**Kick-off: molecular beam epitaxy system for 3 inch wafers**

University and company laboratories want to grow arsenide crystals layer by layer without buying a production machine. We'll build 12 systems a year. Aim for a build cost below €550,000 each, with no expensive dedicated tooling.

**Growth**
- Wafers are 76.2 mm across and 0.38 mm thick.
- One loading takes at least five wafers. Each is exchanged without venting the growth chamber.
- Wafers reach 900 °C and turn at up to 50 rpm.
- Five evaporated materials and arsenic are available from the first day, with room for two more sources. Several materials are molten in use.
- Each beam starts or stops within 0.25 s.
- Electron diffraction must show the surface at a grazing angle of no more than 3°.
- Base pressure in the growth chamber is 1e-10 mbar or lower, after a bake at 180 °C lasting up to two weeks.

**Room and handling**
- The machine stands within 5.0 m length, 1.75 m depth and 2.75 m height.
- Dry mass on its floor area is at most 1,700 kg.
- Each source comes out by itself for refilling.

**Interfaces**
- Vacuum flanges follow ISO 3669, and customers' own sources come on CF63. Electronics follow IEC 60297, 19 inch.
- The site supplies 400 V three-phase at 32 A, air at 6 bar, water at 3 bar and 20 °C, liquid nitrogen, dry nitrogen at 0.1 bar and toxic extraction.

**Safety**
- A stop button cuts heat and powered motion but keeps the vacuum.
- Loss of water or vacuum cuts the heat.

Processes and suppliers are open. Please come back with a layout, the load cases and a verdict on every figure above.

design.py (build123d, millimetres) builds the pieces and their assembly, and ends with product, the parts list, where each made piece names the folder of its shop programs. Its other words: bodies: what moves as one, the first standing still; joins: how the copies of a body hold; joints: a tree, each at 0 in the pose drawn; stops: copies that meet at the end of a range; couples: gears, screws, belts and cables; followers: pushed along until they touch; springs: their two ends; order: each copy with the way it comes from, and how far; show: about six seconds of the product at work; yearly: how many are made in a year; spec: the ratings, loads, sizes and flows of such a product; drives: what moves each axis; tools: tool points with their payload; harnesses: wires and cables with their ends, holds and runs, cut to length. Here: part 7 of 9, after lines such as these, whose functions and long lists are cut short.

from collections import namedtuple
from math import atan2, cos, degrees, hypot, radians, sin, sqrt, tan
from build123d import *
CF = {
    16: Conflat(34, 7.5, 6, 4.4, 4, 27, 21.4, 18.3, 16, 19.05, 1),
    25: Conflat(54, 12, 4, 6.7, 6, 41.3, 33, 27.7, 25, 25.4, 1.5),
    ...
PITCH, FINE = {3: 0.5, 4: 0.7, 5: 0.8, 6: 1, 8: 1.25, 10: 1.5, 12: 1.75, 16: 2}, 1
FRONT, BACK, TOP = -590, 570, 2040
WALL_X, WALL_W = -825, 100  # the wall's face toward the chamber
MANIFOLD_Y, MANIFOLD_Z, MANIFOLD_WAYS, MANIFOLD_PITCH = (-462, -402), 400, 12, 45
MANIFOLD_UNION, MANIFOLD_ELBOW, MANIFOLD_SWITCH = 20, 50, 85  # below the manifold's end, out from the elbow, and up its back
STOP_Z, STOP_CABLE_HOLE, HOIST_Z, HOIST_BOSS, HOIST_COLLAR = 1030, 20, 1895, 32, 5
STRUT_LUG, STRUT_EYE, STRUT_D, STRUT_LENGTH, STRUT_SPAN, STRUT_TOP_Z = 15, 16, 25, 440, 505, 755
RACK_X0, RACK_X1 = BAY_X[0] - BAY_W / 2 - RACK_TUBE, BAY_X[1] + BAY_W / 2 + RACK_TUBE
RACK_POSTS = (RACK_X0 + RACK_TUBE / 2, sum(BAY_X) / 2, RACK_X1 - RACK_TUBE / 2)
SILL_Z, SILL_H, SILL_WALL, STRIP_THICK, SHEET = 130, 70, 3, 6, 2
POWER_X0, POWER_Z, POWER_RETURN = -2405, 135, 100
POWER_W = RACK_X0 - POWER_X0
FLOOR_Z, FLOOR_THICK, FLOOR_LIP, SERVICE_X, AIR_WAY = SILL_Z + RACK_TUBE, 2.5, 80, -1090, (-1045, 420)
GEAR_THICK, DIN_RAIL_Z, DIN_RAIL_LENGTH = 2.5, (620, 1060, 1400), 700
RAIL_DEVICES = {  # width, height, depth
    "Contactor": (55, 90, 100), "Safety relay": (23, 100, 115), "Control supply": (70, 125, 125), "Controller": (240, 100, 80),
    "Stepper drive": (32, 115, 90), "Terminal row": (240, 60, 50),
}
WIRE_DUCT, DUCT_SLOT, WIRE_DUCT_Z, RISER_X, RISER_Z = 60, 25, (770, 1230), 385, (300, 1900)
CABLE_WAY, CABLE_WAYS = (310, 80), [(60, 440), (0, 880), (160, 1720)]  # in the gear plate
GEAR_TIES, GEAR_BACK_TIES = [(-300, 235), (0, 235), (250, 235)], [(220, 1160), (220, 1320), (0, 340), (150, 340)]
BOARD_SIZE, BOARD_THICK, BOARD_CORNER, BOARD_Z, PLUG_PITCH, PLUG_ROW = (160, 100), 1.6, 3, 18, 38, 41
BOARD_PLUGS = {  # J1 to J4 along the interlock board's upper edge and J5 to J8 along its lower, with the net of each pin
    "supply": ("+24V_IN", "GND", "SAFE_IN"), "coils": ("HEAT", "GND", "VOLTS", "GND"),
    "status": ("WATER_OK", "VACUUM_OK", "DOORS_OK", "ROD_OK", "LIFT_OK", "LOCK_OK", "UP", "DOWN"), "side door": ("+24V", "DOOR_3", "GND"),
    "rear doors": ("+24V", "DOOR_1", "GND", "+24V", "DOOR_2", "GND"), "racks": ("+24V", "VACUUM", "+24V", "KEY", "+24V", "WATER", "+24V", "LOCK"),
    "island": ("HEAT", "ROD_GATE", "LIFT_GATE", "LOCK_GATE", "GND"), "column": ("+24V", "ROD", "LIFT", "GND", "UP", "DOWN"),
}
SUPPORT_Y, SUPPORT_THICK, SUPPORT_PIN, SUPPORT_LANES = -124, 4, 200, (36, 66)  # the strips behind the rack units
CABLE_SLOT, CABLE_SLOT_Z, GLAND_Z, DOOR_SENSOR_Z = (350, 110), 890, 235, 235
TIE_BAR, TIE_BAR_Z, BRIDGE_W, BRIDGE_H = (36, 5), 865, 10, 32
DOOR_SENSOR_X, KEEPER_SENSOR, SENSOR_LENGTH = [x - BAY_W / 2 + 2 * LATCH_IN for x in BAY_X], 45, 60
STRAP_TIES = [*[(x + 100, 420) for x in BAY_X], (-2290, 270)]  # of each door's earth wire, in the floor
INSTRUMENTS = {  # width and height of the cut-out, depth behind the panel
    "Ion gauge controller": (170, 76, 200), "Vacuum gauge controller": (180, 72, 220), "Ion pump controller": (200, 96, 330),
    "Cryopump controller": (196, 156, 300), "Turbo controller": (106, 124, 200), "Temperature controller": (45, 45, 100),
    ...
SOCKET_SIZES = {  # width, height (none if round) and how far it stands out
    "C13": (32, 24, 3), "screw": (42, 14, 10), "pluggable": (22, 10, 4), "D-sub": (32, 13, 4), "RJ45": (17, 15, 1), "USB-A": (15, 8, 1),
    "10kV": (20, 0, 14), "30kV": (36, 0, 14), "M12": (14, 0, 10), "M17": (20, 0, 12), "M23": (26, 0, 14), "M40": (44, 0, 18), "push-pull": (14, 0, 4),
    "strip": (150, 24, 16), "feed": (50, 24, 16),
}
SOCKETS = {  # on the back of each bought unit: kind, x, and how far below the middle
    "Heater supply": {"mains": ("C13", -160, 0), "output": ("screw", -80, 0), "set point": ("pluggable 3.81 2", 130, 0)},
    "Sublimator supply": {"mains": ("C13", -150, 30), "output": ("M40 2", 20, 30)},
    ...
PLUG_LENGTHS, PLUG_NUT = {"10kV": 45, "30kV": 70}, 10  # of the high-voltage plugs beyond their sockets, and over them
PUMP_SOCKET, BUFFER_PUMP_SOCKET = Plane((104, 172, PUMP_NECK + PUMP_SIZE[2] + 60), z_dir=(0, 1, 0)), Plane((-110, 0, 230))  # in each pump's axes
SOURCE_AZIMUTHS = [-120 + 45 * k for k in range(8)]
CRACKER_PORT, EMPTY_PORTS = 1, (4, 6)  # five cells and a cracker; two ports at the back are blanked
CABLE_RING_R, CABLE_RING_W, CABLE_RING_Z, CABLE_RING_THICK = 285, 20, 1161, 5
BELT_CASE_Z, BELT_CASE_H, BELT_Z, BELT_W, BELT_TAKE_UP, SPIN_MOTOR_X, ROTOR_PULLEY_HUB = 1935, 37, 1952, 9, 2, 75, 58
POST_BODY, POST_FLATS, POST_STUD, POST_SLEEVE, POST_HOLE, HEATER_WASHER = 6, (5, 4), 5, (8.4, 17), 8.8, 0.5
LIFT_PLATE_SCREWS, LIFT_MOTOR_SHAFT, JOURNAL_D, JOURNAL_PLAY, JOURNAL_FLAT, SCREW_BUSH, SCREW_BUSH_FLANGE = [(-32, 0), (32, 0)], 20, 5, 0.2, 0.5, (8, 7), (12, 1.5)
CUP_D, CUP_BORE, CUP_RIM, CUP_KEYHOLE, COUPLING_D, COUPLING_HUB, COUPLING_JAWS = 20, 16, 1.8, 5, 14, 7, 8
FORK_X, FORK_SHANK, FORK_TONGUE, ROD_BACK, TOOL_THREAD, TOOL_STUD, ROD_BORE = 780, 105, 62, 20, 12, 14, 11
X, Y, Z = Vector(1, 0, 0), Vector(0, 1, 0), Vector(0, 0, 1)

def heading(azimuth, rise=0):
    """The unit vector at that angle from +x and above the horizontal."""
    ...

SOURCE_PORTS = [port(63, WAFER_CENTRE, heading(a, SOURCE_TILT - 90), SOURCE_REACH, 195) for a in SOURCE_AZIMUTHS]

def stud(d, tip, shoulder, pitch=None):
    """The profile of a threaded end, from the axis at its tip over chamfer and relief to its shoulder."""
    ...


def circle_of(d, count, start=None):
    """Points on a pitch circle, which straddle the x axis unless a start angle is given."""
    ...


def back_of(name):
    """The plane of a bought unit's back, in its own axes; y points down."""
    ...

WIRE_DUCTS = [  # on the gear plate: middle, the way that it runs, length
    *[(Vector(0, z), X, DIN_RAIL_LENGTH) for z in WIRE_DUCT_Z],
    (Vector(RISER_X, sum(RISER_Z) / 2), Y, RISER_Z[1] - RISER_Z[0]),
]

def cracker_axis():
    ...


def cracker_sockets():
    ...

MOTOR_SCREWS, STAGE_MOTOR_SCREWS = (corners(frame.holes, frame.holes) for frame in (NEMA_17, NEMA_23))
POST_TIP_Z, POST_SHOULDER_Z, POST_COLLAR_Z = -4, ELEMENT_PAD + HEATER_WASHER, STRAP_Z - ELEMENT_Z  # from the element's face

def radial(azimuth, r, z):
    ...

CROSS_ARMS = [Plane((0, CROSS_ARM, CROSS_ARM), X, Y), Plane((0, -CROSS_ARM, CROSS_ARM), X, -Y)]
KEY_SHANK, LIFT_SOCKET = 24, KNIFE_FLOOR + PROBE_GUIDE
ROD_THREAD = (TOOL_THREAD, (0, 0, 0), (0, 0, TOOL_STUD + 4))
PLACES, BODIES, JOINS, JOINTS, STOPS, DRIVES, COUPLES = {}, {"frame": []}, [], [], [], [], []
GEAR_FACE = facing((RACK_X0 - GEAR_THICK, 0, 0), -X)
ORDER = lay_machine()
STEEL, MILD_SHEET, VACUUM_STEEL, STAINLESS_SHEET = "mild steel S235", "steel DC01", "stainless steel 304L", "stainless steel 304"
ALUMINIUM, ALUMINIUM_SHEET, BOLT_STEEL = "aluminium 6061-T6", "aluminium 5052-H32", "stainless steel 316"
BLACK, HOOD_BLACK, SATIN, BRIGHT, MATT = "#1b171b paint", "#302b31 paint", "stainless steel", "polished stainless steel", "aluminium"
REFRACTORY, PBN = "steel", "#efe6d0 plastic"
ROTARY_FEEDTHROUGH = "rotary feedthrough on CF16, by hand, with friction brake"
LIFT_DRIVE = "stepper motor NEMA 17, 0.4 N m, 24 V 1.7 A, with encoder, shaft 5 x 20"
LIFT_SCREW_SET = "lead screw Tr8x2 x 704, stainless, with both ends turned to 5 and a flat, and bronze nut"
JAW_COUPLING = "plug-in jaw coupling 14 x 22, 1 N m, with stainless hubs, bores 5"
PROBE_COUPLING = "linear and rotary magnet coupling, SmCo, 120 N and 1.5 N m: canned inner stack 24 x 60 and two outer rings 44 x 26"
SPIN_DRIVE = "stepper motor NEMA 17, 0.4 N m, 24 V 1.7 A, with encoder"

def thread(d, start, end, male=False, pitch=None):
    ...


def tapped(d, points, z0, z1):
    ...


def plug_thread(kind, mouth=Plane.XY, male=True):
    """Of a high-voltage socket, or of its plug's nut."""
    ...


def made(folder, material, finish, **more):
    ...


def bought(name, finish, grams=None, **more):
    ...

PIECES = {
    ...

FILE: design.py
    "Motor pulley": bought("toothed pulley GT2, 24 teeth, 9 wide, bore 5", BRIGHT, 9, threads=[thread(3, (-9, 0, BELT_W + 3), (-2.5, 0, BELT_W + 3))]),
    "Spin belt": bought("toothed belt GT2, 9 wide, 278 long", "black rubber", 4, material="rubber CR"),
    "Spin motor case": bought(SPIN_DRIVE, "#d8d6d2 paint", 460, threads=tapped(3, MOTOR_SCREWS, 0, 7)),
    "Spin motor shaft": bought(SPIN_DRIVE, BRIGHT, 16),
    "Belt case": made("belt_case", ALUMINIUM, BRIGHT),
    "Spin motor plate": made("spin_motor_plate", ALUMINIUM_SHEET, BRIGHT),
    "Case pillar": bought("hexagon spacer M6 x 50, male and female, stainless", BRIGHT, 45, threads=[thread(6, (0, 0, 0), (0, 0, -10), True), thread(6, (0, 0, 50), (0, 0, 36))]),
    "Heater feedthrough": bought("feedthrough on CF16: two leads 25 A and a sheathed thermocouple type C, 600 long", BRIGHT, 380, material=VACUUM_STEEL),
    "Heater stem": made("heater_stem", VACUUM_STEEL, BRIGHT),
    "Stem foot": made("stem_foot", VACUUM_STEEL, BRIGHT),
    "Lead insulator": made("lead_insulator", "ceramic Al2O3", PBN),
    "Lead clamp": made("lead_clamp", "molybdenum", REFRACTORY),
    "Heater strap": made("heater_strap", "tantalum", REFRACTORY),
    "Heater back": made("heater_back", "tantalum", REFRACTORY),
    "Heater can": made("heater_can", "tantalum", REFRACTORY),
    "Heater insulator": made("heater_insulator", "ceramic PBN", PBN),
    "Heater element": made("heater_element", "graphite", "graphite"),
    "Heater post": made("heater_post", "tantalum", REFRACTORY, threads=[thread(3, (0, 0, POST_TIP_Z), (0, 0, 1), True), thread(3, (0, 0, POST_COLLAR_Z + 0.5), (0, 0, POST_COLLAR_Z + POST_STUD), True)]),
    "Heater nut": bought("ISO4032 M3", REFRACTORY, material="molybdenum"),
    "Heater washer": bought("ISO7089 M3", REFRACTORY, material="molybdenum"),
    "Contact washer": bought("washer of flexible graphite foil, 6 x 3.2 x 0.5, purified", "graphite", material="graphite"),
    "Heater screw M3x5": bought("vented button head screw M3 x 5, molybdenum", REFRACTORY, material="molybdenum", threads=[thread(3, (0, 0, 0), (0, 0, -5), True)]),
    "Heater screw M3x8": bought("vented button head screw M3 x 8, molybdenum", REFRACTORY, material="molybdenum", threads=[thread(3, (0, 0, 0), (0, 0, -8), True)]),
    "Post sleeve": made("post_sleeve", "ceramic PBN", PBN),
    "Heater shield": made("heater_shield", "tantalum", REFRACTORY),
    "Cradle hub": made("cradle_hub", "molybdenum", REFRACTORY),
    "Cradle": made("cradle", "molybdenum", REFRACTORY),
    "Wafer holder": made("wafer_holder", "molybdenum", REFRACTORY),
    "Wafer": bought("gallium arsenide wafer 76.2 x 0.38", "#55585f paint", 9, prop=True),
    "Backing disc": made("backing_disc", "graphite", "graphite"),
    "Buffer half shell": made("buffer_half_shell", VACUUM_STEEL, SATIN),
    "Buffer lower tube": made("buffer_lower_tube", VACUUM_STEEL, SATIN),
    "Buffer upper tube": made("buffer_upper_tube", VACUUM_STEEL, SATIN),
    "Buffer cap": made("buffer_cap", VACUUM_STEEL, SATIN),
    "Buffer window frame": bought("viewport CF160, borosilicate", BRIGHT, 2300, material=VACUUM_STEEL),
    "Buffer window glass": bought("viewport CF160, borosilicate", "clear", 370, material="glass"),
    "Buffer ion pump": bought("ion pump 100 l/s, CF63, 7 kV", SATIN, 29000, threads=[plug_thread("10kV", BUFFER_PUMP_SOCKET)]),
    "Lock body": made("lock_body", VACUUM_STEEL, MATT),
    "Lock cap": made("lock_cap", VACUUM_STEEL, MATT),
    "Lock floor": made("lock_floor", VACUUM_STEEL, MATT),
    "Strut lug": made("strut_lug", VACUUM_STEEL, MATT),
    "Door tube": made("door_tube", VACUUM_STEEL, MATT),
    "Door flange": made("door_flange", VACUUM_STEEL, MATT),
    "Door seal": bought("ORING 150x5", "black rubber", material="rubber FKM"),
    "Door hinge block": made("door_hinge_block", ALUMINIUM, HOOD_BLACK),
    "Lock door": made("lock_door", ALUMINIUM, MATT),
    "Door glass": bought("sight glass 150 x 8, toughened borosilicate", "clear", 315, material="glass"),
    "Glass seal": bought("ORING 140x3", "black rubber", material="rubber FKM"),
    "Glass retainer": made("glass_retainer", ALUMINIUM, MATT),
    "Door pin": bought("ISO2338 8x70", BRIGHT),
    "Swing bolt pin": bought("ISO2338 8x24", BRIGHT),
    "Swing bolt": bought("eye bolt DIN 444, M8 x 55, stainless", BRIGHT, 28, threads=[thread(8, (0, 0, 18), (0, 0, 55), True)]),
    "Door knob": bought("knurled knob 44, M8 through", "black plastic", 35, threads=[thread(8, (0, 0, 0), (0, 0, 30))]),
    "Lock cross": bought("four-way cross CF40 with two tapped flanges and a burst disc", BRIGHT, 1250, threads=[thread(6, arm.from_local_coords(p), arm.from_local_coords((*p, -CF[40].thick))) for arm in CROSS_ARMS for p in circle_of(CF[40].circle, CF[40].bolts)]),
    "Lock gauge": bought("wide-range vacuum gauge on CF40, 24 V 2 W", BRIGHT, 520),
    "Vent valve": bought("nitrogen vent valve on CF40, 24 V 4 W, for 6 mm hose", BRIGHT, 480),
    "Turbo pump": bought("turbomolecular pump 70 l/s, CF63, KF16 foreline, three-phase motor 54 V 110 W", SATIN, 3800),
    "Bake lamp": bought("quartz halogen lamp and thermocouple on a CF16 feedthrough, 36 V 400 W", "#ffb040 plastic", 160),
    "Pedestal drive body": bought(ROTARY_FEEDTHROUGH, BRIGHT, 210),
    "Pedestal drive knob": bought(ROTARY_FEEDTHROUGH, SATIN, 120),
    "Pedestal": made("pedestal", VACUUM_STEEL, BRIGHT),
    "Pedestal stop": made("pedestal_stop", VACUUM_STEEL, BRIGHT),
    "Cassette floor": made("cassette_floor", VACUUM_STEEL, BRIGHT),
    "Cassette roof": made("cassette_roof", VACUUM_STEEL, BRIGHT),
    "Cassette comb": made("cassette_comb", VACUUM_STEEL, BRIGHT),
    "Lift key": made("lift_key", VACUUM_STEEL, BRIGHT, threads=[thread(TOOL_THREAD, (0, 0, KEY_SHANK), (0, 0, KEY_SHANK + TOOL_STUD), True, FINE)]),
    "Lift rod": made("lift_rod", VACUUM_STEEL, BRIGHT, threads=[thread(*ROD_THREAD, pitch=FINE)]),
    "Transfer rod": made("transfer_rod", VACUUM_STEEL, BRIGHT, threads=[thread(*ROD_THREAD, pitch=FINE)]),
    "Probe guide bush": made("probe_guide_bush", "PEEK", "#b9a98c plastic"),
    "Probe slide bush": made("probe_slide_bush", "PEEK", "#b9a98c plastic"),
    "Carriage bush": made("carriage_bush", "PEEK", "#b9a98c plastic"),
    "Probe inner magnet": bought(PROBE_COUPLING, BRIGHT, 100, material=VACUUM_STEEL),
    "Probe outer magnet": bought(PROBE_COUPLING, BRIGHT, 185),
    "Probe end plug": made("probe_end_plug", VACUUM_STEEL, BRIGHT),
    "Lift flange": made("lift_flange", VACUUM_STEEL, BRIGHT),
    "Lift tube": made("lift_tube", "stainless steel 316L", SATIN),
    "Lift foot plate": made("lift_foot_plate", ALUMINIUM, BRIGHT),
    "Lift head plate": made("lift_head_plate", ALUMINIUM, BRIGHT),
    "Lift carriage": made("lift_carriage", ALUMINIUM, BRIGHT),
    "Lift motor case": bought(LIFT_DRIVE, "#d8d6d2 paint", 320, threads=tapped(3, MOTOR_SCREWS, 0, 7)),
    "Lift motor shaft": bought(LIFT_DRIVE, BRIGHT, 16),
    "Lift motor plate": made("lift_motor_plate", ALUMINIUM_SHEET, BRIGHT),
    "Lift screw cup": made("lift_screw_cup", ALUMINIUM, BRIGHT),
    "Lift screw bush": made("lift_screw_bush", "PEEK", "#b9a98c plastic"),
    "Coupling screw hub": bought(JAW_COUPLING, BRIGHT, 11, threads=[thread(3, (JOURNAL_D / 2, 0, COUPLING_HUB / 2), (COUPLING_D / 2, 0, COUPLING_HUB / 2))]),
    "Coupling motor hub": bought(JAW_COUPLING, BRIGHT, 11, threads=[thread(3, (JOURNAL_D / 2, 0, COUPLING_HUB / 2), (COUPLING_D / 2, 0, COUPLING_HUB / 2))]),
    "Lift lead screw": bought(LIFT_SCREW_SET, BRIGHT, 270),
    "Lift lead nut": bought(LIFT_SCREW_SET, "bronze", 18, threads=[thread(14, (0, 0, 0), (0, 0, 20), True, 1)]),
    "Lift cover": made("lift_cover", STAINLESS_SHEET, MATT),
    "Lift cover back": made("lift_cover_back", STAINLESS_SHEET, MATT),
    "Lift switch box": bought("junction box 74 x 50 x 52 with up and down keys and two M12 sockets, 24 V", "#e9edf0 plastic", 180),
    "Lift sensor": bought("magnetic field sensor M8 x 1, PNP, 24 V 0.3 W", SATIN, 12, threads=[thread(8, (0, 0, 0), (0, 0, -28), True, FINE)]),
    "Rod sensor": bought("inductive sensor for ferrous targets only, 26 x 30, range 20, PNP, 24 V 0.3 W, with M8 socket and band clip 38", SATIN, 45),
    "Aligner flange": made("aligner_flange", VACUUM_STEEL, BRIGHT),
    "Aligner bellows": made("aligner_bellows", "stainless steel 316L", SATIN),
    "Aligner ring": made("aligner_ring", VACUUM_STEEL, BRIGHT),
    "Aligner stud": bought("ROD M8x105", BRIGHT),
    "Rod nose": made("rod_nose", VACUUM_STEEL, SATIN),
    "Rod tube": made("rod_tube", "stainless steel 316L", SATIN),
    "Rod sleeve": made("rod_sleeve", ALUMINIUM, MATT),
    "Sleeve stop ring": bought("grip ring 28 x 2, a spring clip for plain shafts", BRIGHT, material="stainless spring steel 301"),
    "Thumb screw": bought("knurled screw DIN 653, M5 x 25, brass tip", BRIGHT, 13, threads=[thread(5, (0, 0, 0), (0, 0, 25), True)]),
    "Transfer fork": made("transfer_fork", VACUUM_STEEL, BRIGHT),
    "Fork shank": made("fork_shank", "stainless steel 430", BRIGHT, threads=[thread(TOOL_THREAD, (0, 0, FORK_SHANK), (0, 0, FORK_SHANK + TOOL_STUD), True, FINE)]),
    "Bored flange CF160": made("bored_flange_cf160", VACUUM_STEEL, BRIGHT),
    "Button screw M3x8": bought("ISO7380 M3x8", SATIN, material=BOLT_STEEL),
    "Button screw M4x10": bought("ISO7380 M4x10", SATIN, material=BOLT_STEEL),
    "Button screw M5x10": bought("ISO7380 M5x10", SATIN, material=BOLT_STEEL),
    "Button screw M6x12": bought("ISO7380 M6x12", SATIN, material=BOLT_STEEL),
    "Button screw M8x16": bought("ISO7380 M8x16", SATIN, material=BOLT_STEEL),
    "Cap screw M4x16": bought("ISO4762 M4x16", SATIN, material=BOLT_STEEL),
    "Cap screw M4x25": bought("ISO4762 M4x25", SATIN, material=BOLT_STEEL),
    "Cap screw M5x20": bought("ISO4762 M5x20", SATIN, material=BOLT_STEEL),
    "Cap screw M6x20": bought("ISO4762 M6x20", SATIN, material=BOLT_STEEL),
    "Cap screw M6x45": bought("ISO4762 M6x45", SATIN, material=BOLT_STEEL),
    "Cap screw M8x30": bought("ISO4762 M8x30", SATIN, material=BOLT_STEEL),
    "Cap screw M16x45": bought("ISO4762 M16x45", SATIN, material=BOLT_STEEL),
    "Gasket CF16": bought("CF16 gasket, copper OFHC", "copper", material="copper OFHC"),
    "Gasket CF25": bought("CF25 gasket, copper OFHC", "copper", material="copper OFHC"),
    "Gasket CF40": bought("CF40 gasket, copper OFHC", "copper", material="copper OFHC"),
    "Gasket CF63": bought("CF63 gasket, copper OFHC", "copper", material="copper OFHC"),
    "Gasket CF100": bought("CF100 gasket, copper OFHC", "copper", material="copper OFHC"),
    "Gasket CF160": bought("CF160 gasket, copper OFHC", "copper", material="copper OFHC"),
    "Gasket CF200": bought("CF200 gasket, copper OFHC", "copper", material="copper OFHC"),
    "Hex bolt M6x20": bought("ISO4017 M6x20", SATIN, material=BOLT_STEEL),
    "Hex bolt M8x30": bought("ISO4017 M8x30", SATIN, material=BOLT_STEEL),
    "Hex bolt M8x35": bought("ISO4017 M8x35", SATIN, material=BOLT_STEEL),
    "Hex bolt M8x50": bought("ISO4017 M8x50", SATIN, material=BOLT_STEEL),
    "Hex bolt M10x60": bought("ISO4017 M10x60", SATIN, material=BOLT_STEEL),
    "Hex bolt M12x30": bought("ISO4017 M12x30", SATIN, material=BOLT_STEEL),
    "Nut M8": bought("ISO4032 M8", SATIN, material=BOLT_STEEL),
    "Port tube 25.4x157": made("port_tube_25_4x157", VACUUM_STEEL, SATIN),
    "Port tube 38.1x26": made("port_tube_38_1x26", VACUUM_STEEL, SATIN),
    "Port tube 38.1x95": made("port_tube_38_1x95", VACUUM_STEEL, SATIN),
    "Port tube 38.1x157": made("port_tube_38_1x157", VACUUM_STEEL, SATIN),
    "Port tube 70x28": made("port_tube_70x28", VACUUM_STEEL, SATIN),
    "Port tube 70x195": made("port_tube_70x195", VACUUM_STEEL, SATIN),
    "Port tube 101.6x32": made("port_tube_101_6x32", VACUUM_STEEL, SATIN),
    "Port tube 127x36": made("port_tube_127x36", VACUUM_STEEL, SATIN),
    "Port tube 152.4x42": made("port_tube_152_4x42", VACUUM_STEEL, SATIN),
    "Port tube 152.4x63": made("port_tube_152_4x63", VACUUM_STEEL, SATIN),
    "Port tube 152.4x76": made("port_tube_152_4x76", VACUUM_STEEL, SATIN),
    "Port tube 152.4x107": made("port_tube_152_4x107", VACUUM_STEEL, SATIN),
    "Port tube 152.4x349": made("port_tube_152_4x349", VACUUM_STEEL, SATIN),
    "Set screw M3x4": bought("ISO4026 M3x4", SATIN, material=BOLT_STEEL),
    "Set screw M3x6": bought("ISO4026 M3x6", SATIN, material=BOLT_STEEL),
    "Set screw M4x4": bought("ISO4026 M4x4", SATIN, material=BOLT_STEEL),
    "Set screw M4x6": bought("ISO4026 M4x6", SATIN, material=BOLT_STEEL),
    "Set screw M5x8": bought("ISO4026 M5x8", SATIN, material=BOLT_STEEL),
    "Tapped flange CF25": made("tapped_flange_cf25", VACUUM_STEEL, BRIGHT),
    "Tapped flange CF40": made("tapped_flange_cf40", VACUUM_STEEL, BRIGHT),
    "Tapped flange CF63": made("tapped_flange_cf63", VACUUM_STEEL, BRIGHT),
    "Vented bolt M6x12": bought("vented hexagon bolt M6 x 12, stainless, silver-plated", SATIN, material=BOLT_STEEL, threads=[thread(6, (0, 0, 0), (0, 0, -12), True)]),
    "Vented screw M6x10": bought("vented socket head screw M6 x 10, stainless, silver-plated", SATIN, material=BOLT_STEEL, threads=[thread(6, (0, 0, 0), (0, 0, -10), True)]),
}


# ---------------------------------------------------------------- Services
# Mains, 3 x 400 V 32 A: gland, main isolator, terminal row 1. Contactor 1 feeds breaker row 1 (heater supplies), contactor 2 feeds row 2
# (sublimator, gun, bake-out); row 3 is always live (pumps, gauges, computer, control supply, service socket). The interlock board holds both coils.
# Fuses: in terminal row 1, 20 A for each breaker row's feeder and 2 A for the meter and lamps; in terminal row 2, 10 A for contactor 3, 4 A for each stepper drive and the gas analyser,
# and 2 A for each other branch. Frame, chamber, racks, power bay and each door have their own earth wire; roof and panels are bonded by their screws on masked seats.
# Either stop button drops all three contactors. Contactor 3 cuts +24V_DRIVES: the stepper drives and the island's valves, whose air is then let off.
# The screws lock themselves, the gates stay locked, and the pumps keep the vacuum.
# High voltage: 7 kV to each ion pump and 15 kV to the gun, by shrouded plugs whose interlock loops run in the same cables.
# Heater supplies 2 to 6 (40 V 19 A) feed the five cells and 7 and 8 the cracker, by the source cables; supply 10 feeds the wafer heater, by the manipulator cables,
# and supply 11 the lamp, by the column cables; 1 and 9 are for the spare ports. The thermocouples return beside them to the temperature controllers.
# Control supply, 24 V 20 A, by terminal row 2: controller, interlock board, stop relay, fans, timer, screen, temperature controllers, valve island,
# gas analyser and three stepper drives: 1 stage lift and 2 wafer rotation (manipulator cables), 3 cassette lift (column cables).
# The controller has Ethernet to the computer and to the valve island, and RS-485 to the temperature controllers. The island's ports: 1 vent valve,
# 2 stage home, 3 rotation index, 4 cracker valve, 5 to 7 gate switches, 8 the board's permits. The lift's keys reach the controller through the board.
# A gate may shut only while the lift or the transfer rod is parked; the lock gate may open only while the lock's gauge reads vacuum, which holds its door shut.
# Air, 6 bar: two hoses from the valve island to each of seven shutters, three gates and the flux gauge.
# Water, 3 bar: under the cabinet to the manifolds; blue from the supply manifold to each source and the shroud's coil, red back to the return manifold.
# The site's lines for liquid nitrogen and for the backing pump go onto the bayonets and the turbo pump's foreline flange.
# The cryopump's controller regenerates it behind its shut gate. Its relief valve, roughing valve and nitrogen purge are piped to the bulkhead in the roof, so that
# no gas from it enters the cabinet; the relief line goes on to the site's toxic extraction. The diffraction camera takes its 5 V from the computer's USB 3 socket.
# Bake at 200 C: a quilted tent, which is stored apart, is hung to the wall's quilt; the bake heater (4,500 W, bake cables) warms it, and the ion pump has 1,100 W of its own.
# Before it the motors, the belt, the shutters' actuators, the camera, the sensors and the lift's switch box come off, and the hoses and the grey cables are untied and laid back.
# The lift's motor leaves its coupling, and the spin motor its belt, after two screws from above; the belt follows through the case's top. The stage is run down onto its stop,
# and its motor, which stands clear behind the belt case, is unscrewed and, with the index sensor out, wound up out of its nut. The index screw stays in the pulley, so the cradle's turn is kept.
# Screws of motors, pulleys and carriages have thread lock.

FREE_LENGTHS = {  # of each harness's stretches that aren't dressed, in the order in which they are led
    "Supply cable": [310, 260, 345, 325, 925],
    "Mains wiring": [345, 385],
    "Feeders": [240, 350, 425],
    "Earth bonds": [208, 295, 252, 252, 252, 385, 475, 505, 195, 660, 545, 525, 595, 505],
    "Power bay bonds": [530, 212, 212, 170, 550],
    "Rack cords": [105, 105, 105, 103, 210, 310, 104, 308, 105, 105, 685, 305, 290, 300, 290, 295, 290, 295, 290, 290, 290, 300, 650, 265, 270, 650, 680, 650, 315, 660,
        785, 695, 420, 500, 435, 595, 585],
    "Door cables": [595, 315, 840, 850],
    "Panel cables": [595, 210, 105, 210, 265, 165, 515, 255, 255, 355, 180, 640, 445, 565, 490, 620, 610, 675, 505, 410],
    "Rack control cables": [595, 105, 105, 103, 220, 415, 705, 70, 68, 68, 68, 460, 255, 235, 260, 240, 250, 245, 235, 240, 265, 230, 310, 145, 700, 705, 710, 420],
    "Feed hoses": [250, 250, 265, 820, 265, 775],
    "Air feed": [585, 190],
    "Cooling water": [235, 235, 235, 465, 990, 555, 500, 515, 545, 510, 940, 465, 1010, 345, 540, 305, 570, 380, 500, 345, 545, 405, 500, 375, 550, 435, 420, 410, 390,
        360, 775, 320, 780],
    "Air": [285, 235, 235, 465, 180, 515, 385, 670, 240, 805, 305, 290, 305, 305, 290, 270, 505, 420, 150, 160, 185, 188, 125, 95, 185, 165, 130, 100, 185, 675, 170, 160,
        150, 145, 140, 135, 135, 140, 145, 155, 165],
    "Source cables": [250, 250, 250, 500, 685, 415, 665, 610, 605, 800, 630, 490, 485, 610, 755, 585, 815, 590, 570, 755, 635, 590, 570, 740, 665, 590, 605, 690, 670,
        250, 265, 645, 875, 875, 385],
    "Manipulator cables": [595, 685, 640, 240, 770, 365, 655, 420, 630, 390, 385, 245, 370, 290, 615, 380, 860],
    "Column cables": [103, 210, 103, 455, 595, 685, 520, 865, 770, 575, 380, 340, 400, 250, 630, 290, 280, 340, 540, 245, 315, 680, 970, 400, 385, 365, 220, 375, 995,
        365, 340, 475, 380],
    "Pump cables": [210, 310, 540, 685, 380, 285, 240, 550, 250, 635, 680, 560, 345, 550, 715, 540, 690, 680, 460, 495, 790],
    "Bake cables": [905, 755, 900, 805],
    "Cryopump lines": [295, 310, 990, 560, 980, 535],
    "Cold head cable": [455],
    "Cryopump exhaust hose": [715],
    "Cryopump roughing hose": [740],
    "Cryopump purge hose": [785],
    "Cryopump valve cable": [510],
    "Vent hose": [200, 380, 790],
    "Instrument cables": [595, 685, 1140, 955, 1240, 520, 465, 220],
}
CELL_PORTS = [k for k in range(len(SOURCE_PORTS)) if k != CRACKER_PORT and k not in EMPTY_PORTS]
RING_PORTS, NEAREST_PORT = sorted([CRACKER_PORT, *CELL_PORTS[:-1]]), CELL_PORTS[-1]  # served from the cable ring; served before the ring is reached
SHROUD_WAY = 9  # of the manifolds
CRACKER_AXIS, CRACKER_SOCKETS = (Plane(SOURCE_PORTS[CRACKER_PORT].face.location * own.location) for own in (cracker_axis(), cracker_sockets()))
WATER_HOSE, FEED_HOSE, AIR_HOSE, HEATER_CABLE, SENSOR_CABLE, MOTOR_CABLE, SIGNAL_CABLE, CORD, GAUGE_CABLE, HV_CABLE = 10, 16, 4, 9, 4.5, 7, 4.5, 7, 8, 6
WAFER_SUPPLY, LAMP_SUPPLY = 10, 11
LOOPS = (2, 3, 4, 5, 6, 7, 8, WAFER_SUPPLY, LAMP_SUPPLY)  # the heater supply that each control loop sets
MAINS = {"L1": "brown", "L2": "black", "L3": "grey", "N": "blue", "PE": "green-yellow"}
CORD_CORES, CORES = ("brown", "blue", "green-yellow"), ("white", "brown", "green", "yellow", "grey", "pink", "blue", "red")
TIE_BARS = {"wall": ("Wall tie bar-1", WALL_X - WALL_W / 2), "rack": ("Rack tie bar-2", RACK_POSTS[1]), "bay": ("Rack tie bar-1", RACK_POSTS[0])}
DUCT_COPIES, TERMINAL_PITCH = ("Wiring duct-1", "Wiring duct-2", "Riser duct-1"), {"screw": 5, "feed": 8, "strip": 4.4}
SOURCES_OUT, RACKS_EMPTY, RACKS_FULL, DOORS_ON = "Cable mast-1", "Side stop button-1", "Blank panel 2U-1", "Latch cam-3"  # the steps after which ties and harnesses go on
RACK_PLUGS = {("Ion pump controller", "growth"): "Pump plug-3", ("Ion pump controller", "buffer"): "Pump plug-4", ("Gun supply", "output"): "Gun plug-1"}
POWER_CONTACTS = {"amps": 20, "mm2": 4}  # of the heaters' M17 plugs


def listed(point, digits=1):
    return [round(v, digits) for v in Vector(point)]


def plane_of(copy):
    name, _, number = copy.rpartition("-")
    return Plane(PLACES[name][int(number) - 1])


def through(plane, *points):
    return [plane.from_local_coords(p) for p in points]


def bundle(*diameters):
    """The radius of those cables tied together; many pack less closely."""
    return (0.7 if len(diameters) > 8 else 0.6 if len(diameters) > 1 else 0.5) * hypot(*diameters)

class Harness(dict):
    """Ends, holds and runs come first, then the wires and cables; close() stands each tie off its seat by the bundle that passes there, and some play."""

    def __init__(self, name, after=RACKS_FULL, play=0.3):
        super().__init__(name=name, after=after, ends={}, holds={}, runs=[], wires=[], cables=[])
        self.lengths, self.play, self.seats, self.links, self.strands = iter(FREE_LENGTHS.get(name, ())), play, {}, [], []

    def place(self, name):
        return Vector({**self["ends"], **self["holds"]}[name].get("at") or board_plug_place(name.removeprefix("board ")))

    def end(self, name, copy, by, at, out=Z, row=X, plane=None, **more):
        """An end whose place and ways count in the copy's own axes, or in those of the plane."""
        plane = plane or plane_of(copy)
        out, row = (listed(plane.from_local_coords(way) - plane.origin, 4) for way in (out, row))
        self["ends"][name] = {"on": copy, "by": by, "at": listed(plane.from_local_coords(at), 2), "out": out, "row": row, **more}
        return name

    def moulded(self, name, plug, kind="10kV"):
        """An end in the back of a high-voltage plug."""
        return self.end(name, plug, "mould", (0, 0, PLUG_LENGTHS[kind]))

    def socket(self, unit, number, use):
        """An end on the back of a rack unit or instrument."""
        kind, x, y = SOCKETS[unit][use]
        if kind in PLUG_LENGTHS:
            return self.moulded(f"{unit.lower()} {number} {use}", RACK_PLUGS[unit, use], kind)
        back = Plane(PLACES[unit][number - 1] * back_of(unit).location)
        how = {"by": "ferrule", "pitch": TERMINAL_PITCH[kind]} if kind in TERMINAL_PITCH else {"by": kind, "keyed": "labels"}
        return self.end(f"{unit.lower()} {number} {use}", f"{unit}-{number}", at=(x, y, SOCKET_SIZES[kind.split()[0]][2]), plane=back, **how)

    def terminals(self, name, device, number, side, x=0, z=25, pitch=6):
        """Ferrules in the top (side 1) or the bottom (side -1) of a device on a rail."""
        return self.end(name, f"{device}-{number}", "ferrule", (x, side * RAIL_DEVICES[device][1] / 2, z), Y * side, pitch=pitch)

    def board_plug(self, use):
        self["ends"][f"board {use}"] = {"board": "Interlock board-1", "ref": f"J{list(BOARD_PLUGS).index(use) + 1}", "keyed": "coding keys"}
        return f"board {use}"

    def hold(self, name, at, along, tie=None, off=None, **more):
        """A loose breakout, or a tie whose bundle lies off that way from a point on the copy."""
        self["holds"][name] = {**({"tie": tie} if tie else {}), "at": listed(at), "along": listed(Vector(along).normalized(), 4), **more}
        if tie:
            self.seats[name] = Vector(at), off
        return name

    def on_bar(self, name, y):
        bar, x = TIE_BARS[name]
        return self.hold(name, (x, y, TIE_BAR_Z + TIE_BAR[1]), X, bar, Z)

    def on_bridge(self, name, number, side=0):
        own = plane_of(f"Tie bridge-{number}")
        at, off = ((0, side * BRIDGE_W / 2, BRIDGE_H - SHEET / 2), own.y_dir * side) if side else ((0, 0, BRIDGE_H), own.z_dir)
        return self.hold(name, own.from_local_coords(at), own.x_dir, f"Tie bridge-{number}", off)

    def on_ring(self, name, azimuth, outward=0, upward=0):
        at = radial(azimuth, CABLE_RING_R + outward * CABLE_RING_W / 2, CABLE_RING_Z + (1 + upward) * CABLE_RING_THICK / 2).origin
        return self.hold(name, at, heading(azimuth + 90), "Cable ring-1", heading(azimuth) * outward + Z * upward, after=SOURCES_OUT)

    def on_plate(self, number):
        return self.hold(f"plate {number}", GEAR_FACE.from_local_coords((*GEAR_BACK_TIES[number - 1], -GEAR_THICK)), Z, "Gear plate-1", X, after=RACKS_EMPTY)

    def on_strut(self, name, z):
        own = plane_of("Strut-2")
        return self.hold(name, own.from_local_coords((-STRUT_D / 2, 0, z)), own.z_dir, "Strut-2", -X)

    def lead(self, start, points, finish, cover=None, **more):
        run = [start, 0 if more.get("dressed") else next(self.lengths, 0), *map(listed, points), finish]
        more = {**more, "cover": cover} if cover else more
        self["runs"].append({"via": run, **more} if more else run)
        self.links += [(start, finish), (finish, start)]
        return finish

    def dress(self, start, points, finish):
        """Wires bent by hand along the points; they count as in a duct where they lie in it for most of their way."""
        path = [GEAR_FACE.to_local_coords(Vector(p)) for p in (self.place(start), *points, self.place(finish))]
        legs = [((a + b) / 2, (b - a).length) for a, b in zip(path, path[1:])]
        inside = [copy for copy, (middle, way, length) in zip(DUCT_COPIES, WIRE_DUCTS)
                  if sum(leg for at, leg in legs if abs((at - middle).dot(Z.cross(way))) < WIRE_DUCT / 2 and abs((at - middle).dot(way)) < length / 2) > 0.65 * sum(leg for _, leg in legs)]
        self.lead(start, points, finish, dressed=True, **{"in": copy for copy in inside})

    def chain(self, holds, cover="ties"):
        for start, finish in zip(holds, holds[1:]):
            self.lead(start, [], finish, cover)
        return holds

    def up_support(self, number, lane, side, heights):
        """Ties on the back (side 1) or the front (side -1) of a supply support, by their heights, and the bundle from one to the next."""
        foot = plane_of(f"Supply support-{number}").from_local_coords((SUPPORT_LANES[lane], 0, 0)) + Y * side * SUPPORT_THICK / 2
        return dict(zip(heights, self.chain([self.hold(f"support {number} at {z}", foot + Z * z, Z, f"Supply support-{number}", Y * side, after=RACKS_EMPTY) for z in heights])))

    def behind(self, tie, plug, reach):
        """From a tie on the back of a support to a plug, in a loop that reaches so far behind the supports."""
        (x0, y0, z0), (x1, y1, z1) = self.place(tie), self.place(plug)
        leaving = (x0, y0 + 20, z0 + (55 if z1 >= z0 - 10 else -55))
        return self.lead(tie, [leaving, ((2 * x0 + x1) / 3, y0 + reach, (leaving[2] + z1) / 2), (x1 + (x0 - x1) / 6, min(y0 + reach, y1 + 190), z1)], plug)

    def round_ring(self, outward, upward, behind):
        """A tie on that side of the cable ring, some degrees before each source, and the bundle from one to the next."""
        ties = {k: self.on_ring(f"ring {k + 1}", SOURCE_AZIMUTHS[k] - behind, outward, upward) for k in RING_PORTS}
        for last, k in zip(RING_PORTS, RING_PORTS[1:]):
            between = range(SOURCE_AZIMUTHS[last] - behind + 15, SOURCE_AZIMUTHS[k] - behind, 15)
            self.lead(ties[last], [radial(a, CABLE_RING_R + 22 * outward, CABLE_RING_Z + 13 * upward).origin for a in between], ties[k], "ties")
        return ties

    def in_ducts(self, height, taps):
        """Dresses each end, by its points, through the nearest slot of a duct, and joins them all along the ducts at that height over the gear plate."""
        lanes = [{} for _ in WIRE_DUCTS]
        for name, points in taps.items():
            at = GEAR_FACE.to_local_coords(Vector(points[-1]) if points else self.place(name))
            k = len(WIRE_DUCT_Z) if at.X > DIN_RAIL_LENGTH / 2 or at.Y > DIN_RAIL_Z[-1] else int(at.Y > DIN_RAIL_Z[1])
            middle, way, _ = WIRE_DUCTS[k]
            slot, across = DUCT_SLOT * ((at - middle).dot(way) // DUCT_SLOT + 0.5), Z.cross(way)
            across *= 1 if (at - middle).dot(across) > 0 else -1
            mouth = through(GEAR_FACE, *[middle + way * slot + across * (WIRE_DUCT / 2 + out) + Z * height for out in (10, -8)])
            lanes[k].setdefault(slot + DUCT_SLOT, []).append((name, [*points, *mouth]))
        for k, (middle, way, length) in enumerate(WIRE_DUCTS):
            trunk = []
            for station in sorted(lanes[k]):
                branches, centre = trunk + lanes[k][station], GEAR_FACE.from_local_coords(middle + way * station + Z * height)
                if len(branches) == 1:
                    trunk = [(branches[0][0], [*branches[0][1], centre])]
                elif len(branches) == 2 and way == Y and station == max(lanes[k]):
                    self.dress(branches[0][0], [*branches[0][1], centre - Z * 2 * DUCT_SLOT, *reversed(branches[1][1])], branches[1][0])
                else:
                    trunk = [(self.hold(f"duct {k + 1} at {station + length / 2:.0f}", centre, Z if way == Y else Y), [])]
                    for start, points in branches:
                        self.dress(start, points, trunk[0][0])
            if trunk and way == X:
                lanes[-1].setdefault(middle.Y - sum(RISER_Z) / 2 + 35, []).append((trunk[0][0], [*trunk[0][1], *through(GEAR_FACE, (length / 2, middle.Y, height))]))

    def wire(self, net, start, pin, finish, to, mm2, colour, amps):
        self["wires"].append([net, f"{start}.{pin}", f"{finish}.{to}", f"{mm2} mm2 {colour}", amps])
        self.strands.append((start, finish, 1.2 + 1.45 * sqrt(mm2)))

    def mains(self, nets, start, pin, finish, to, mm2, amps, circuit=""):
        """Mains wires side by side, from those first pins onward."""
        for n, net in enumerate(nets.split()):
            self.wire(net if net in ("N", "PE") else f"{circuit} {net}".strip(), start, pin + n, finish, to + n, mm2, f"{MAINS[net]} 600 V", 0 if net == "PE" else amps)

    def control(self, nets, start, pin, finish, to, amps=0.05, mm2=0.5):
        """24 V wires side by side, from those first pins onward."""
        for n, net in enumerate(nets.split()):
            self.wire(net, start, pin + n, finish, to + n, mm2, "white" if net == "GND" else "blue", amps)

    def cable(self, kind, d, start, finish, **more):
        self["cables"].append({"kind": kind, "d": d, "from": start, "to": finish, **more})
        self.strands.append((start, finish, d))

    def cored(self, kind, d, start, finish, amps, pin=1, to=1, colours=CORES):
        """A cable whose cores go pin to pin, from those first pins onward."""
        nets = BOARD_PLUGS.get(start.removeprefix("board "))
        self.cable(kind, d, start, finish, cores=[[nets[pin + n - 1] if nets else "PE" if colour == MAINS["PE"] else f"{finish} {to + n}", str(pin + n), str(to + n), colour, 0 if colour == MAINS["PE"] else amps]
                                                  for n, colour in enumerate(colours[:int(kind.partition("x")[0])])])

    def multicore(self, nets, start, pin, finish, to, amps=0.05, mm2=0.25):
        """A thin 24 V cable with a core for each net, from those first pins onward."""
        cores = [[net, str(pin + n), str(to + n), CORES[n], amps] for n, net in enumerate(nets.split())]
        self.cable(f"{len(cores)}x{mm2} grey cable", round(2.2 + 2.2 * sqrt(len(cores) * mm2), 1), start, finish, cores=cores)

    def door_strap(self, rail, pin, hold, points, stud):
        """An earth wire that rises from a hold on the floor along a door's hinges to the stud on that door."""
        door = self.lead(hold, points, self.end(f"door stud {stud}", f"Earth stud-{stud}", "ring M6", (0, 0, 10), -Y, Z))
        self.wire("PE", rail, pin, door, 1, 2.5, f"{MAINS['PE']} flex 600 V", 0)

    def heater_cable(self, number, finish, amps, to=1):
        """From the back of that heater supply to the wall's tie, and on to a heater."""
        supply = self.socket("Heater supply", number, "output")
        (x, _, z), y = self.place(supply), self.place("wall").Y
        self.lead(supply, [(x + 15, y - 50, z + 10), (x + 110, y, (z + TIE_BAR_Z) / 2), (x + 210, y, TIE_BAR_Z + 10), (x + 330, y, TIE_BAR_Z + 25)], "wall")
        self.cored("2x4 silicone cable", HEATER_CABLE, supply, finish, amps, to=to, colours=("red", "black"))

    def sensor_cable(self, supply, finish, to=1):
        """From the control loop of that heater supply to the rack's tie, and on to a thermocouple."""
        inlet = self.socket("Temperature controller", 6 - LOOPS.index(supply) // 2, f"loop {LOOPS.index(supply) % 2 + 1}")
        (x, _, z), y = self.place(inlet), self.place("rack").Y
        self.lead(inlet, [(x, -250, z - 70), (x, y - 80, TIE_BAR_Z + 25), (RACK_POSTS[1] - 90, y, TIE_BAR_Z + 15)], "rack")
        self.cored("2x0.25 grey flex thermocouple cable", SENSOR_CABLE, inlet, finish, 0.01, to=to, colours=("white", "red"))

    def motor_cable(self, number, finish, amps=1.7):
        """Two windings and the encoder, from that stepper drive through the gear plate to the power bay's tie, and on to a motor."""
        outlet = self.terminals(f"drive {number}", "Stepper drive", number, -1, z=55, pitch=3.5)
        (x, y, z), tie_y = self.place(outlet), self.place("bay").Y
        self.lead(outlet, [(x - 30, y, z - 85), (x - 95, y, z - 290), (x - 60, tie_y, TIE_BAR_Z + 40)], "bay")
        self.cored("8x0.34 grey screened flex cable", MOTOR_CABLE, outlet, finish, amps)

    def from_board(self, use):
        """From a plug on the board's lower edge to the power bay's tie."""
        (x, y, z), tie_y = board_plug_place(use), self.place("bay").Y
        plug = self.board_plug(use)
        self.lead(plug, [(x - 65, y, z - 25), (x - 65, (y + tie_y) / 2, z - 90), (x - 35, tie_y, TIE_BAR_Z + 15)], "bay")
        return plug

    def from_rail(self, name, device, number, x):
        """From the bottom of a device on the middle rail to the power bay's tie."""
        outlet = self.terminals(name, device, number, -1, x, pitch=5)
        (x, y, _), tie_y = self.place(outlet), self.place("bay").Y
        self.lead(outlet, [(x - 15, (3 * y + tie_y) / 4, 945), (x - 15, tie_y, TIE_BAR_Z + 25)], "bay")
        return outlet

    def way(self, start, finish, last=None):
        """The ends and holds from one to the other."""
        if start == finish:
            return [start]
        return next(([start, *rest] for a, b in self.links if a == start and b != last and (rest := self.way(b, finish, start))), [])

    def close(self):
        ways = [(self.way(start, finish), d) for start, finish, d in self.strands]
        for name, (seat, off) in self.seats.items():
            self["holds"][name]["at"] = listed(seat + off * (bundle(*[d for way, d in ways if name in way]) + self.play))
        return dict(self)


def board_plug_place(use):
    k = list(BOARD_PLUGS).index(use)
    return plane_of("Interlock board-1").from_local_coords((PLUG_PITCH * (k % 4 - 1.5), PLUG_ROW * (-1 if k > 3 else 1)))


def supply_harness():
    h, x = Harness("Supply cable"), POWER_X0 + POWER_W / 2
    h["ends"]["mains"] = {"by": "open", "at": [x, BACK + 200, 12], "out": [0, -1, 0]}
    h["holds"]["gland"] = {"by": "Supply gland-1", "at": [x, BACK + 12, GLAND_Z], "along": [0, 1, 0]}
    ties = h.chain([h.hold(f"plate {n}", GEAR_FACE.from_local_coords(at), Y, "Gear plate-1", -X) for n, at in enumerate(GEAR_TIES, 1)], None)
    h.lead("mains", [(x, BACK + 125, 70), (x, BACK + 115, 180)], "gland")
    h.lead("gland", [], ties[0])
    isolator = h.lead(ties[-1], [(-2200, -350, 250), (-2260, -370, 400), (x, -365, 850)], h.socket("Main isolator", 1, "line"))
    h.cable("5x6 rubber cable", 14.8, "mains", isolator, cores=[[net, str(n), str(n), colour, 22 if n < 4 else 0] for n, (net, colour) in enumerate(MAINS.items(), 1)])
    return h.close()


def from_front(h, end):
    """The points from an instrument in the power bay's front to the riser."""
    x, y, z = h.place(end)
    return [(x + 25, max(y + 45, -490), z), (GEAR_FACE.origin.X - 45, -450, z)]


def mains_harness():
    h = Harness("Mains wiring")
    isolator, meter, outlet = h.socket("Main isolator", 1, "load"), h.socket("Power meter", 1, "line"), h.socket("Service socket", 1, "mains")
    feed, switched, live, fused = (h.terminals(name, "Terminal row", 1, 1, x, pitch=8) for name, x in (("feed", 87), ("switched", 37), ("live", -12), ("fused", -62)))
    contactors = [h.terminals(f"contactor {n}", "Contactor", n, 1, pitch=14) for n in (1, 2)]
    supply = h.terminals("control supply", "Control supply", 1, -1)
    lamps = [h.end(f"lamp {n}", f"Phase lamp-{n}", "ferrule", (0, 0, -INSTRUMENTS["Phase lamp"][2]), -Z, pitch=8) for n in (1, 2, 3)]
    row = [h.socket("Breaker row", 3, use) for use in ("feed", "bay")]
    way = h.hold("way", (RACK_X0 + 40, -280, 1720), X)
    h.in_ducts(18, {**{end: [] for end in (feed, switched, live, fused, *contactors, supply)}, **{end: from_front(h, end) for end in (isolator, meter, outlet, *lamps)},
                    way: [(RACK_X0 - 10, -285, 1720)]})
    for end in row:
        h.lead(way, [(-2010, -300, 1760), h.place(end) + Y * 90], end, "braid")
    h.mains("L1 L2 L3 N PE", isolator, 1, feed, 1, 10, 22)
    h.mains("L1 L2 L3", switched, 1, contactors[0], 1, 4, 14)
    h.mains("L1 L2 L3", switched, 4, contactors[1], 1, 4, 12)
    h.mains("L1 L2 L3 N PE", live, 1, row[0], 1, 4, 8)
    h.mains("L1 L2 L3 N", fused, 1, meter, 1, 1, 0.1, "meter")
    for n, lamp in enumerate(lamps):
        h.mains(f"L{n + 1}", meter, n + 1, lamp, 1, 1, 0.01, "meter")
        h.mains("N", *((lamps[n - 1], 2) if n else (meter, 4)), lamp, 2, 1, 0.01)
    h.mains("L1 N PE", row[1], 1, supply, 1, 1.5, 2.3, "control")
    h.mains("L2 N PE", row[1], 4, outlet, 1, 1.5, 6, "socket")
    return h.close()


def feeder_harness():
    h = Harness("Feeders")
    way, fork = h.hold("way", (RACK_X0 - 25, 0, CABLE_WAYS[0][1]), X), h.hold("fork", (-2040, -160, 300), (0.5, -0.8, 0.3))
    neutral, tie = h.terminals("neutral", "Terminal row", 1, -1, -87, pitch=8), h.on_plate(3)
    h.dress(neutral, [(-2190, -70, 500), (-2195, -15, 445)], way)
    h.dress(way, [(RACK_X0 + 9, 0, CABLE_WAYS[0][1])], tie)
    h.lead(tie, [(-2115, -30, 280)], fork, "braid")
    for n, (circuit, amps) in enumerate((("heat", 14), ("volts", 12)), 1):
        contactor, row = h.terminals(f"contactor {n}", "Contactor", n, -1, pitch=14), h.socket("Breaker row", n, "feed")
        h.dress(contactor, [(-2190, 0.8 * h.place(contactor).Y, 495), (-2195, 15 * (n - 1), 445)], way)
        h.lead(fork, [], row, "braid")
        h.mains("L1 L2 L3", contactor, 1, row, 1, 4, amps, circuit)
        h.mains("N PE", neutral, 2 * n - 1, row, 4, 4, amps)
    return h.close()


def earth_harness():
    h = Harness("Earth bonds", DOORS_ON)
    rail, wall, ties = h.terminals("rail", "Terminal row", 1, -1, 0), h.on_bar("wall", 160), h.up_support(2, 0, 1, (500, 700))
    frame, chamber, rack = (h.end(name, f"Earth stud-{n}", "ring M6", (0, 0, 10), out, Z) for n, (name, out) in enumerate((("frame", Y), ("chamber", -Y), ("cabinet", Y)), 1))
    plate = h.on_plate(4)
    h.dress(rail, [(-2165, -170, 470), (RACK_X0 + 5, -150, 435)], plate)
    h.lead(plate, [(-2115, -100, 250), (-2055, -45, 200)], rack)
    floor = h.chain([h.hold(f"floor {n}", (x, -20, FLOOR_Z + FLOOR_THICK + 5), X, by="tape", on="Cabinet floor-1") for n, x in enumerate(range(-1900, -1100, 250), 1)], None)
    h.lead(plate, [(-2110, -70, 245), (-2010, -15, 200)], floor[0], "ties")
    h.lead(floor[-1], [(-1010, -80, 215), (-976, -113, 350)], ties[500])
    h.lead(ties[700], [(-1010, -80, 760), (-1020, 120, 800), (-970, 160, 870)], wall)
    h.lead(wall, [(-940, 160, 860)], frame)
    h.lead(wall, [(-760, 165, 900), (-620, 160, 1200)], chamber)
    for pin, stud in enumerate((rack, frame, chamber), 1):
        h.mains("PE", rail, pin, stud, 1, 6, 0)
    for n, (x, y) in enumerate(STRAP_TIES[:2]):
        sill = h.hold(f"sill {n + 1}", (x, y, FLOOR_Z + FLOOR_THICK), Y, "Cabinet floor-1", Z)
        h.lead(floor[2 * n], [(x - 70 - 80 * n, 25 + 10 * n, 205 + 10 * n), (x - 10, 190, 195)], sill)
        h.door_strap(rail, 4 + n, sill, [(x + 20, y + 60, 240), (x + 75, y + 100, 400)], 5 + n)
    return h.close()


def bay_earth_harness():
    h = Harness("Power bay bonds", DOORS_ON)
    rail, stud = h.terminals("rail", "Terminal row", 1, -1, 60), h.end("power bay", "Earth stud-4", "ring M6", (0, 0, 10), -Y, Z)
    x, y = STRAP_TIES[2]
    floor = [h.hold(f"floor {n}", (x, y - 210 * (3 - n), POWER_Z + SHEET + 4.5), Y, by="tape", on="Power bay floor-1") for n in (1, 2)]
    sill = h.hold("sill", (x, y, POWER_Z + SHEET), Y, "Power bay floor-1", Z)
    h.lead(rail, [(-2210, -245, 420), (-2280, -240, 220)], floor[0], "ties")
    h.chain([*floor, sill, stud], None)
    h.mains("PE", rail, 1, stud, 1, 6, 0)
    h.door_strap(rail, 2, sill, [(x - 20, y + 90, 200), (x - 75, y + 130, 400)], 7)
    return h.close()


def cord_harness():
    h = Harness("Rack cords")
    ties = h.up_support(1, 0, 1, (300, 400, 500, 600, 700, 900, 1200, 1300, 1600, 1700, 1800))
    circuits = [
        [("Heater supply", n, 3.8) for n in range(1, len(PLACES["Heater supply"]) + 1)],
        [("Sublimator supply", 1, 2), ("Gun supply", 1, 0.8), ("Bake controller", 1, 5)],
        [("Computer", 1, 1.2), ("Ion gauge controller", 1, 0.5), *[("Vacuum gauge controller", n, 0.3) for n in (1, 2, 3, 4)], ("Ion pump controller", 1, 1),
         ("Cryopump controller", 1, 0.8), ("Turbo controller", 1, 0.6)],
    ]
    for number, (units, entry, z) in enumerate(zip(circuits, (300, 600, 1800), (225, 535, 1880)), 1):
        row = h.socket("Breaker row", number, "racks")
        h.lead(row, [h.place(row) + Y * 170, (-1640, -110, z), (-1540, -75, z)], ties[entry], "ties")
        for k, (unit, n, amps) in enumerate(units):
            plug = h.socket(unit, n, "mains")
            wanted = h.place(plug).Z + (135 if number == 3 else -90)
            h.behind(ties[min(ties, key=lambda tie: abs(tie - wanted))], plug, 105 if unit == "Heater supply" else 60)
            h.cored("3x1 cable", CORD, row, plug, amps, 3 * k + 1, colours=CORD_CORES)
        if number == 2:
            feed = h.behind(ties[900], h.socket("Bake controller", 1, "three-phase"), 60)
            h.cored("5x1.5 cable", 10, row, feed, 6.5, 3 * len(units) + 1, colours=tuple(MAINS.values()))
    return h.close()


def control_harness():
    h = Harness("Control wiring")
    supply = h.terminals("24 V", "Control supply", 1, 1)
    feed, logic, motors, front = (h.terminals(name, "Terminal row", 2, 1, x) for name, x in (("feed", 102), ("logic", 52), ("motors", -98), ("front", 2)))
    controller, inputs, outputs = (h.terminals(name, "Controller", 1, -1, x, 42) for name, x in (("controller", 72), ("inputs", 22), ("outputs", -53)))
    drives = [h.terminals(f"drive {n}", "Stepper drive", n, -1, pitch=5) for n in (1, 2, 3)]
    relay, loop = h.terminals("stop relay", "Safety relay", 1, 1, pitch=5), h.terminals("stop loop", "Safety relay", 1, 1, z=55, pitch=5)
    coils = [h.terminals(f"coil {n}", "Contactor", n, 1, z=55, pitch=14) for n in (1, 2)]
    cut_off, line, load = h.terminals("cut-off", "Terminal row", 2, 1, -48), h.terminals("contactor 3 line", "Contactor", 3, 1), h.terminals("contactor 3 load", "Contactor", 3, -1)
    coils.append(h.terminals("coil 3", "Contactor", 3, -1, z=55, pitch=14))
    fans = [h.end(f"fan {n}", f"Cabinet fan-{n}", "lead", (50, side * 50, -INSTRUMENTS["Cabinet fan"][2]), -Z, fitted_in_place=True) for n, side in ((1, -1), (2, 1))]
    timer, button = h.socket("Bake timer", 1, "24 V"), h.end("stop button", "Side stop button-1", "ferrule", (0, 0, -45), -Z, pitch=4.5)
    sensor = h.end("door sensor", "Door sensor-3", "lead", (0, 0, -SENSOR_LENGTH), -Z, fitted_in_place=True)
    plugs = {use: h.board_plug(use) for use in list(BOARD_PLUGS)[:4]}
    h.in_ducts(42, {
        **{end: [] for end in (supply, feed, logic, motors, front, controller, inputs, outputs, *drives, relay, loop, *coils, cut_off, load)},
        line: [h.place(line) + Vector(0, y, z) for y, z in ((0, 45), (55, 45), (55, -110))],
        **{plug: [board_plug_place(use) + Vector(-50, 0, 25)] for use, plug in plugs.items()},
        fans[0]: [(-2210, -490, 1860)], fans[1]: [(-2210, -490, 310)], timer: from_front(h, timer), button: [(-2280, -530, 1035), (-2195, -460, 1037)],
        sensor: [(-2375, -572, 1129), (-2340, -550, 1120), (-2200, -470, 1112)],
    })
    h.control("+24V_IN GND", supply, 1, feed, 1, 14, 4)
    for pin, end, amps in ((1, controller, 0.7), (3, relay, 0.7), (5, plugs["supply"], 0.3)):
        h.control("+24V_IN GND", logic, pin, end, 1, amps)
    h.control("+24V_IN", cut_off, 1, line, 1, 7, 2.5)
    h.control("+24V_DRIVES", load, 1, cut_off, 2, 7, 2.5)
    h.control("+24V_DRIVES", cut_off, 3, inputs, len(BOARD_PLUGS["status"]) + 1)
    h.control("RUN", relay, 4, coils[2], 1, 0.22)
    h.control("GND", cut_off, 4, coils[2], 2, 0.22)
    for n, (drive_end, user) in enumerate(zip(drives, (*fans, timer))):
        h.multicore("+24V_DRIVES GND", motors, 2 * n + 1, drive_end, 1, 2, 0.75)
        h.multicore(f"STEP_{n + 1} DIR_{n + 1}", outputs, 2 * n + 1, drive_end, 3)
        h.multicore("+24V_IN GND", front, 2 * n + 1, user, 1, 0.25)
    h.control("SAFE_IN", relay, 3, plugs["supply"], 3, 0.5)
    h.multicore("S11 S12 S21 S22", loop, 1, button, 1)
    h.multicore("HEAT GND", plugs["coils"], 1, coils[0], 1, 0.22)
    h.multicore("VOLTS GND", plugs["coils"], 3, coils[1], 1, 0.22)
    h.multicore(" ".join(BOARD_PLUGS["status"]), plugs["status"], 1, inputs, 1)
    h.multicore(" ".join(BOARD_PLUGS["side door"]), plugs["side door"], 1, sensor, 1)
    return h.close()


def door_harness():
    h = Harness("Door cables")
    ties = h.chain([h.on_bar("bay", 140), h.on_bar("rack", 160)], None)
    plug = h.from_board("rear doors")
    for n, (tie, x) in enumerate(zip(ties, DOOR_SENSOR_X)):
        sensor = h.end(f"door {n + 1}", f"Door sensor-{n + 1}", "lead", (0, 0, -SENSOR_LENGTH), -Z, fitted_in_place=True)
        h.lead(tie, [(x - 40, 185, 840), (x, 380, 300)], sensor)
        h.cored("3x0.25 cable", SIGNAL_CABLE, plug, sensor, 0.02, 3 * n + 1, colours=("brown", "black", "blue"))
    return h.close()


def panel_harness():
    h = Harness("Panel cables")
    bay, rack = h.chain([h.on_bar("bay", -120), h.on_bar("rack", -160)])
    left, right = h.up_support(1, 1, -1, (1000, 1200, 1300)), h.up_support(2, 0, -1, (600, 800, 1000))
    plate = h.chain([h.on_plate(1), h.on_plate(2)])
    plug, relay, rail = h.from_board("racks"), h.from_rail("stop relay", "Safety relay", 1, 0), h.from_rail("24 V", "Terminal row", 2, 80)
    h.lead(bay, [(-2075, -140, 900), (-2100, -210, 1050)], plate[0])
    h.lead(rack, [(-1485, -150, 895)], left[1000])
    h.lead(rack, [(-1100, -160, 875), (-1000, -145, 865)], right[800])
    key = h.lead(plate[1], [(-2110, -240, 1435), (-2010, -400, 1441)], h.end("key", "Key switch-1", "ferrule", (0, 0, -INSTRUMENTS["Key switch"][2]), -Z, pitch=8))
    gauge = h.lead(plate[1], [(-2110, -230, 1660), (-2030, -270, 1735)], h.socket("Ion gauge controller", 1, "relay"))
    flow = h.lead(right[600], [(-976, -160, 520), (-965, -430, 490), (-930, MANIFOLD_Y[0], MANIFOLD_Z + MANIFOLD_SWITCH)], h.end("flow switch", "Water manifold-1", "M8 3", (0, MANIFOLD_SWITCH, -24), -Z))
    button = h.lead(right[1000], [(-976, -170, 1060), (-980, -470, 1035), (-945, -515, STOP_Z), (-870, -520, STOP_Z)], h.end("stop box", "Stop box-1", "ferrule", (0, 0, 0), -Z, pitch=3.5))
    lock = h.lead(plate[1], [(-2110, -215, 1470), (-1980, -190, 1530), (-1810, -230, 1560)], h.socket("Vacuum gauge controller", 3, "relay"))
    for n, end in enumerate((gauge, key, flow, lock)):
        h.cored("2x0.25 grey cable", SIGNAL_CABLE, plug, end, 0.03, 2 * n + 1)
    h.cored("4x0.25 yellow cable", SIGNAL_CABLE, relay, button, 0.05)
    power, picture = (h.socket("Monitor", 1, use) for use in ("24 V", "screen"))
    for end in (power, picture):
        h.lead(left[1300], [(-1470, -150, 1400), h.place(end) + Vector(-30, 150)], end)
    computer = h.lead(left[1200], [(-1455, -150, 1140), (-1330, -110, 1135), (-1260, -60, 1095)], h.socket("Computer", 1, "screen"))
    h.cored("2x0.75 cable", 6, rail, power, 1.3, colours=("red", "black"))
    h.cable("USB cable", 5, computer, picture, amps=0.5)
    return h.close()
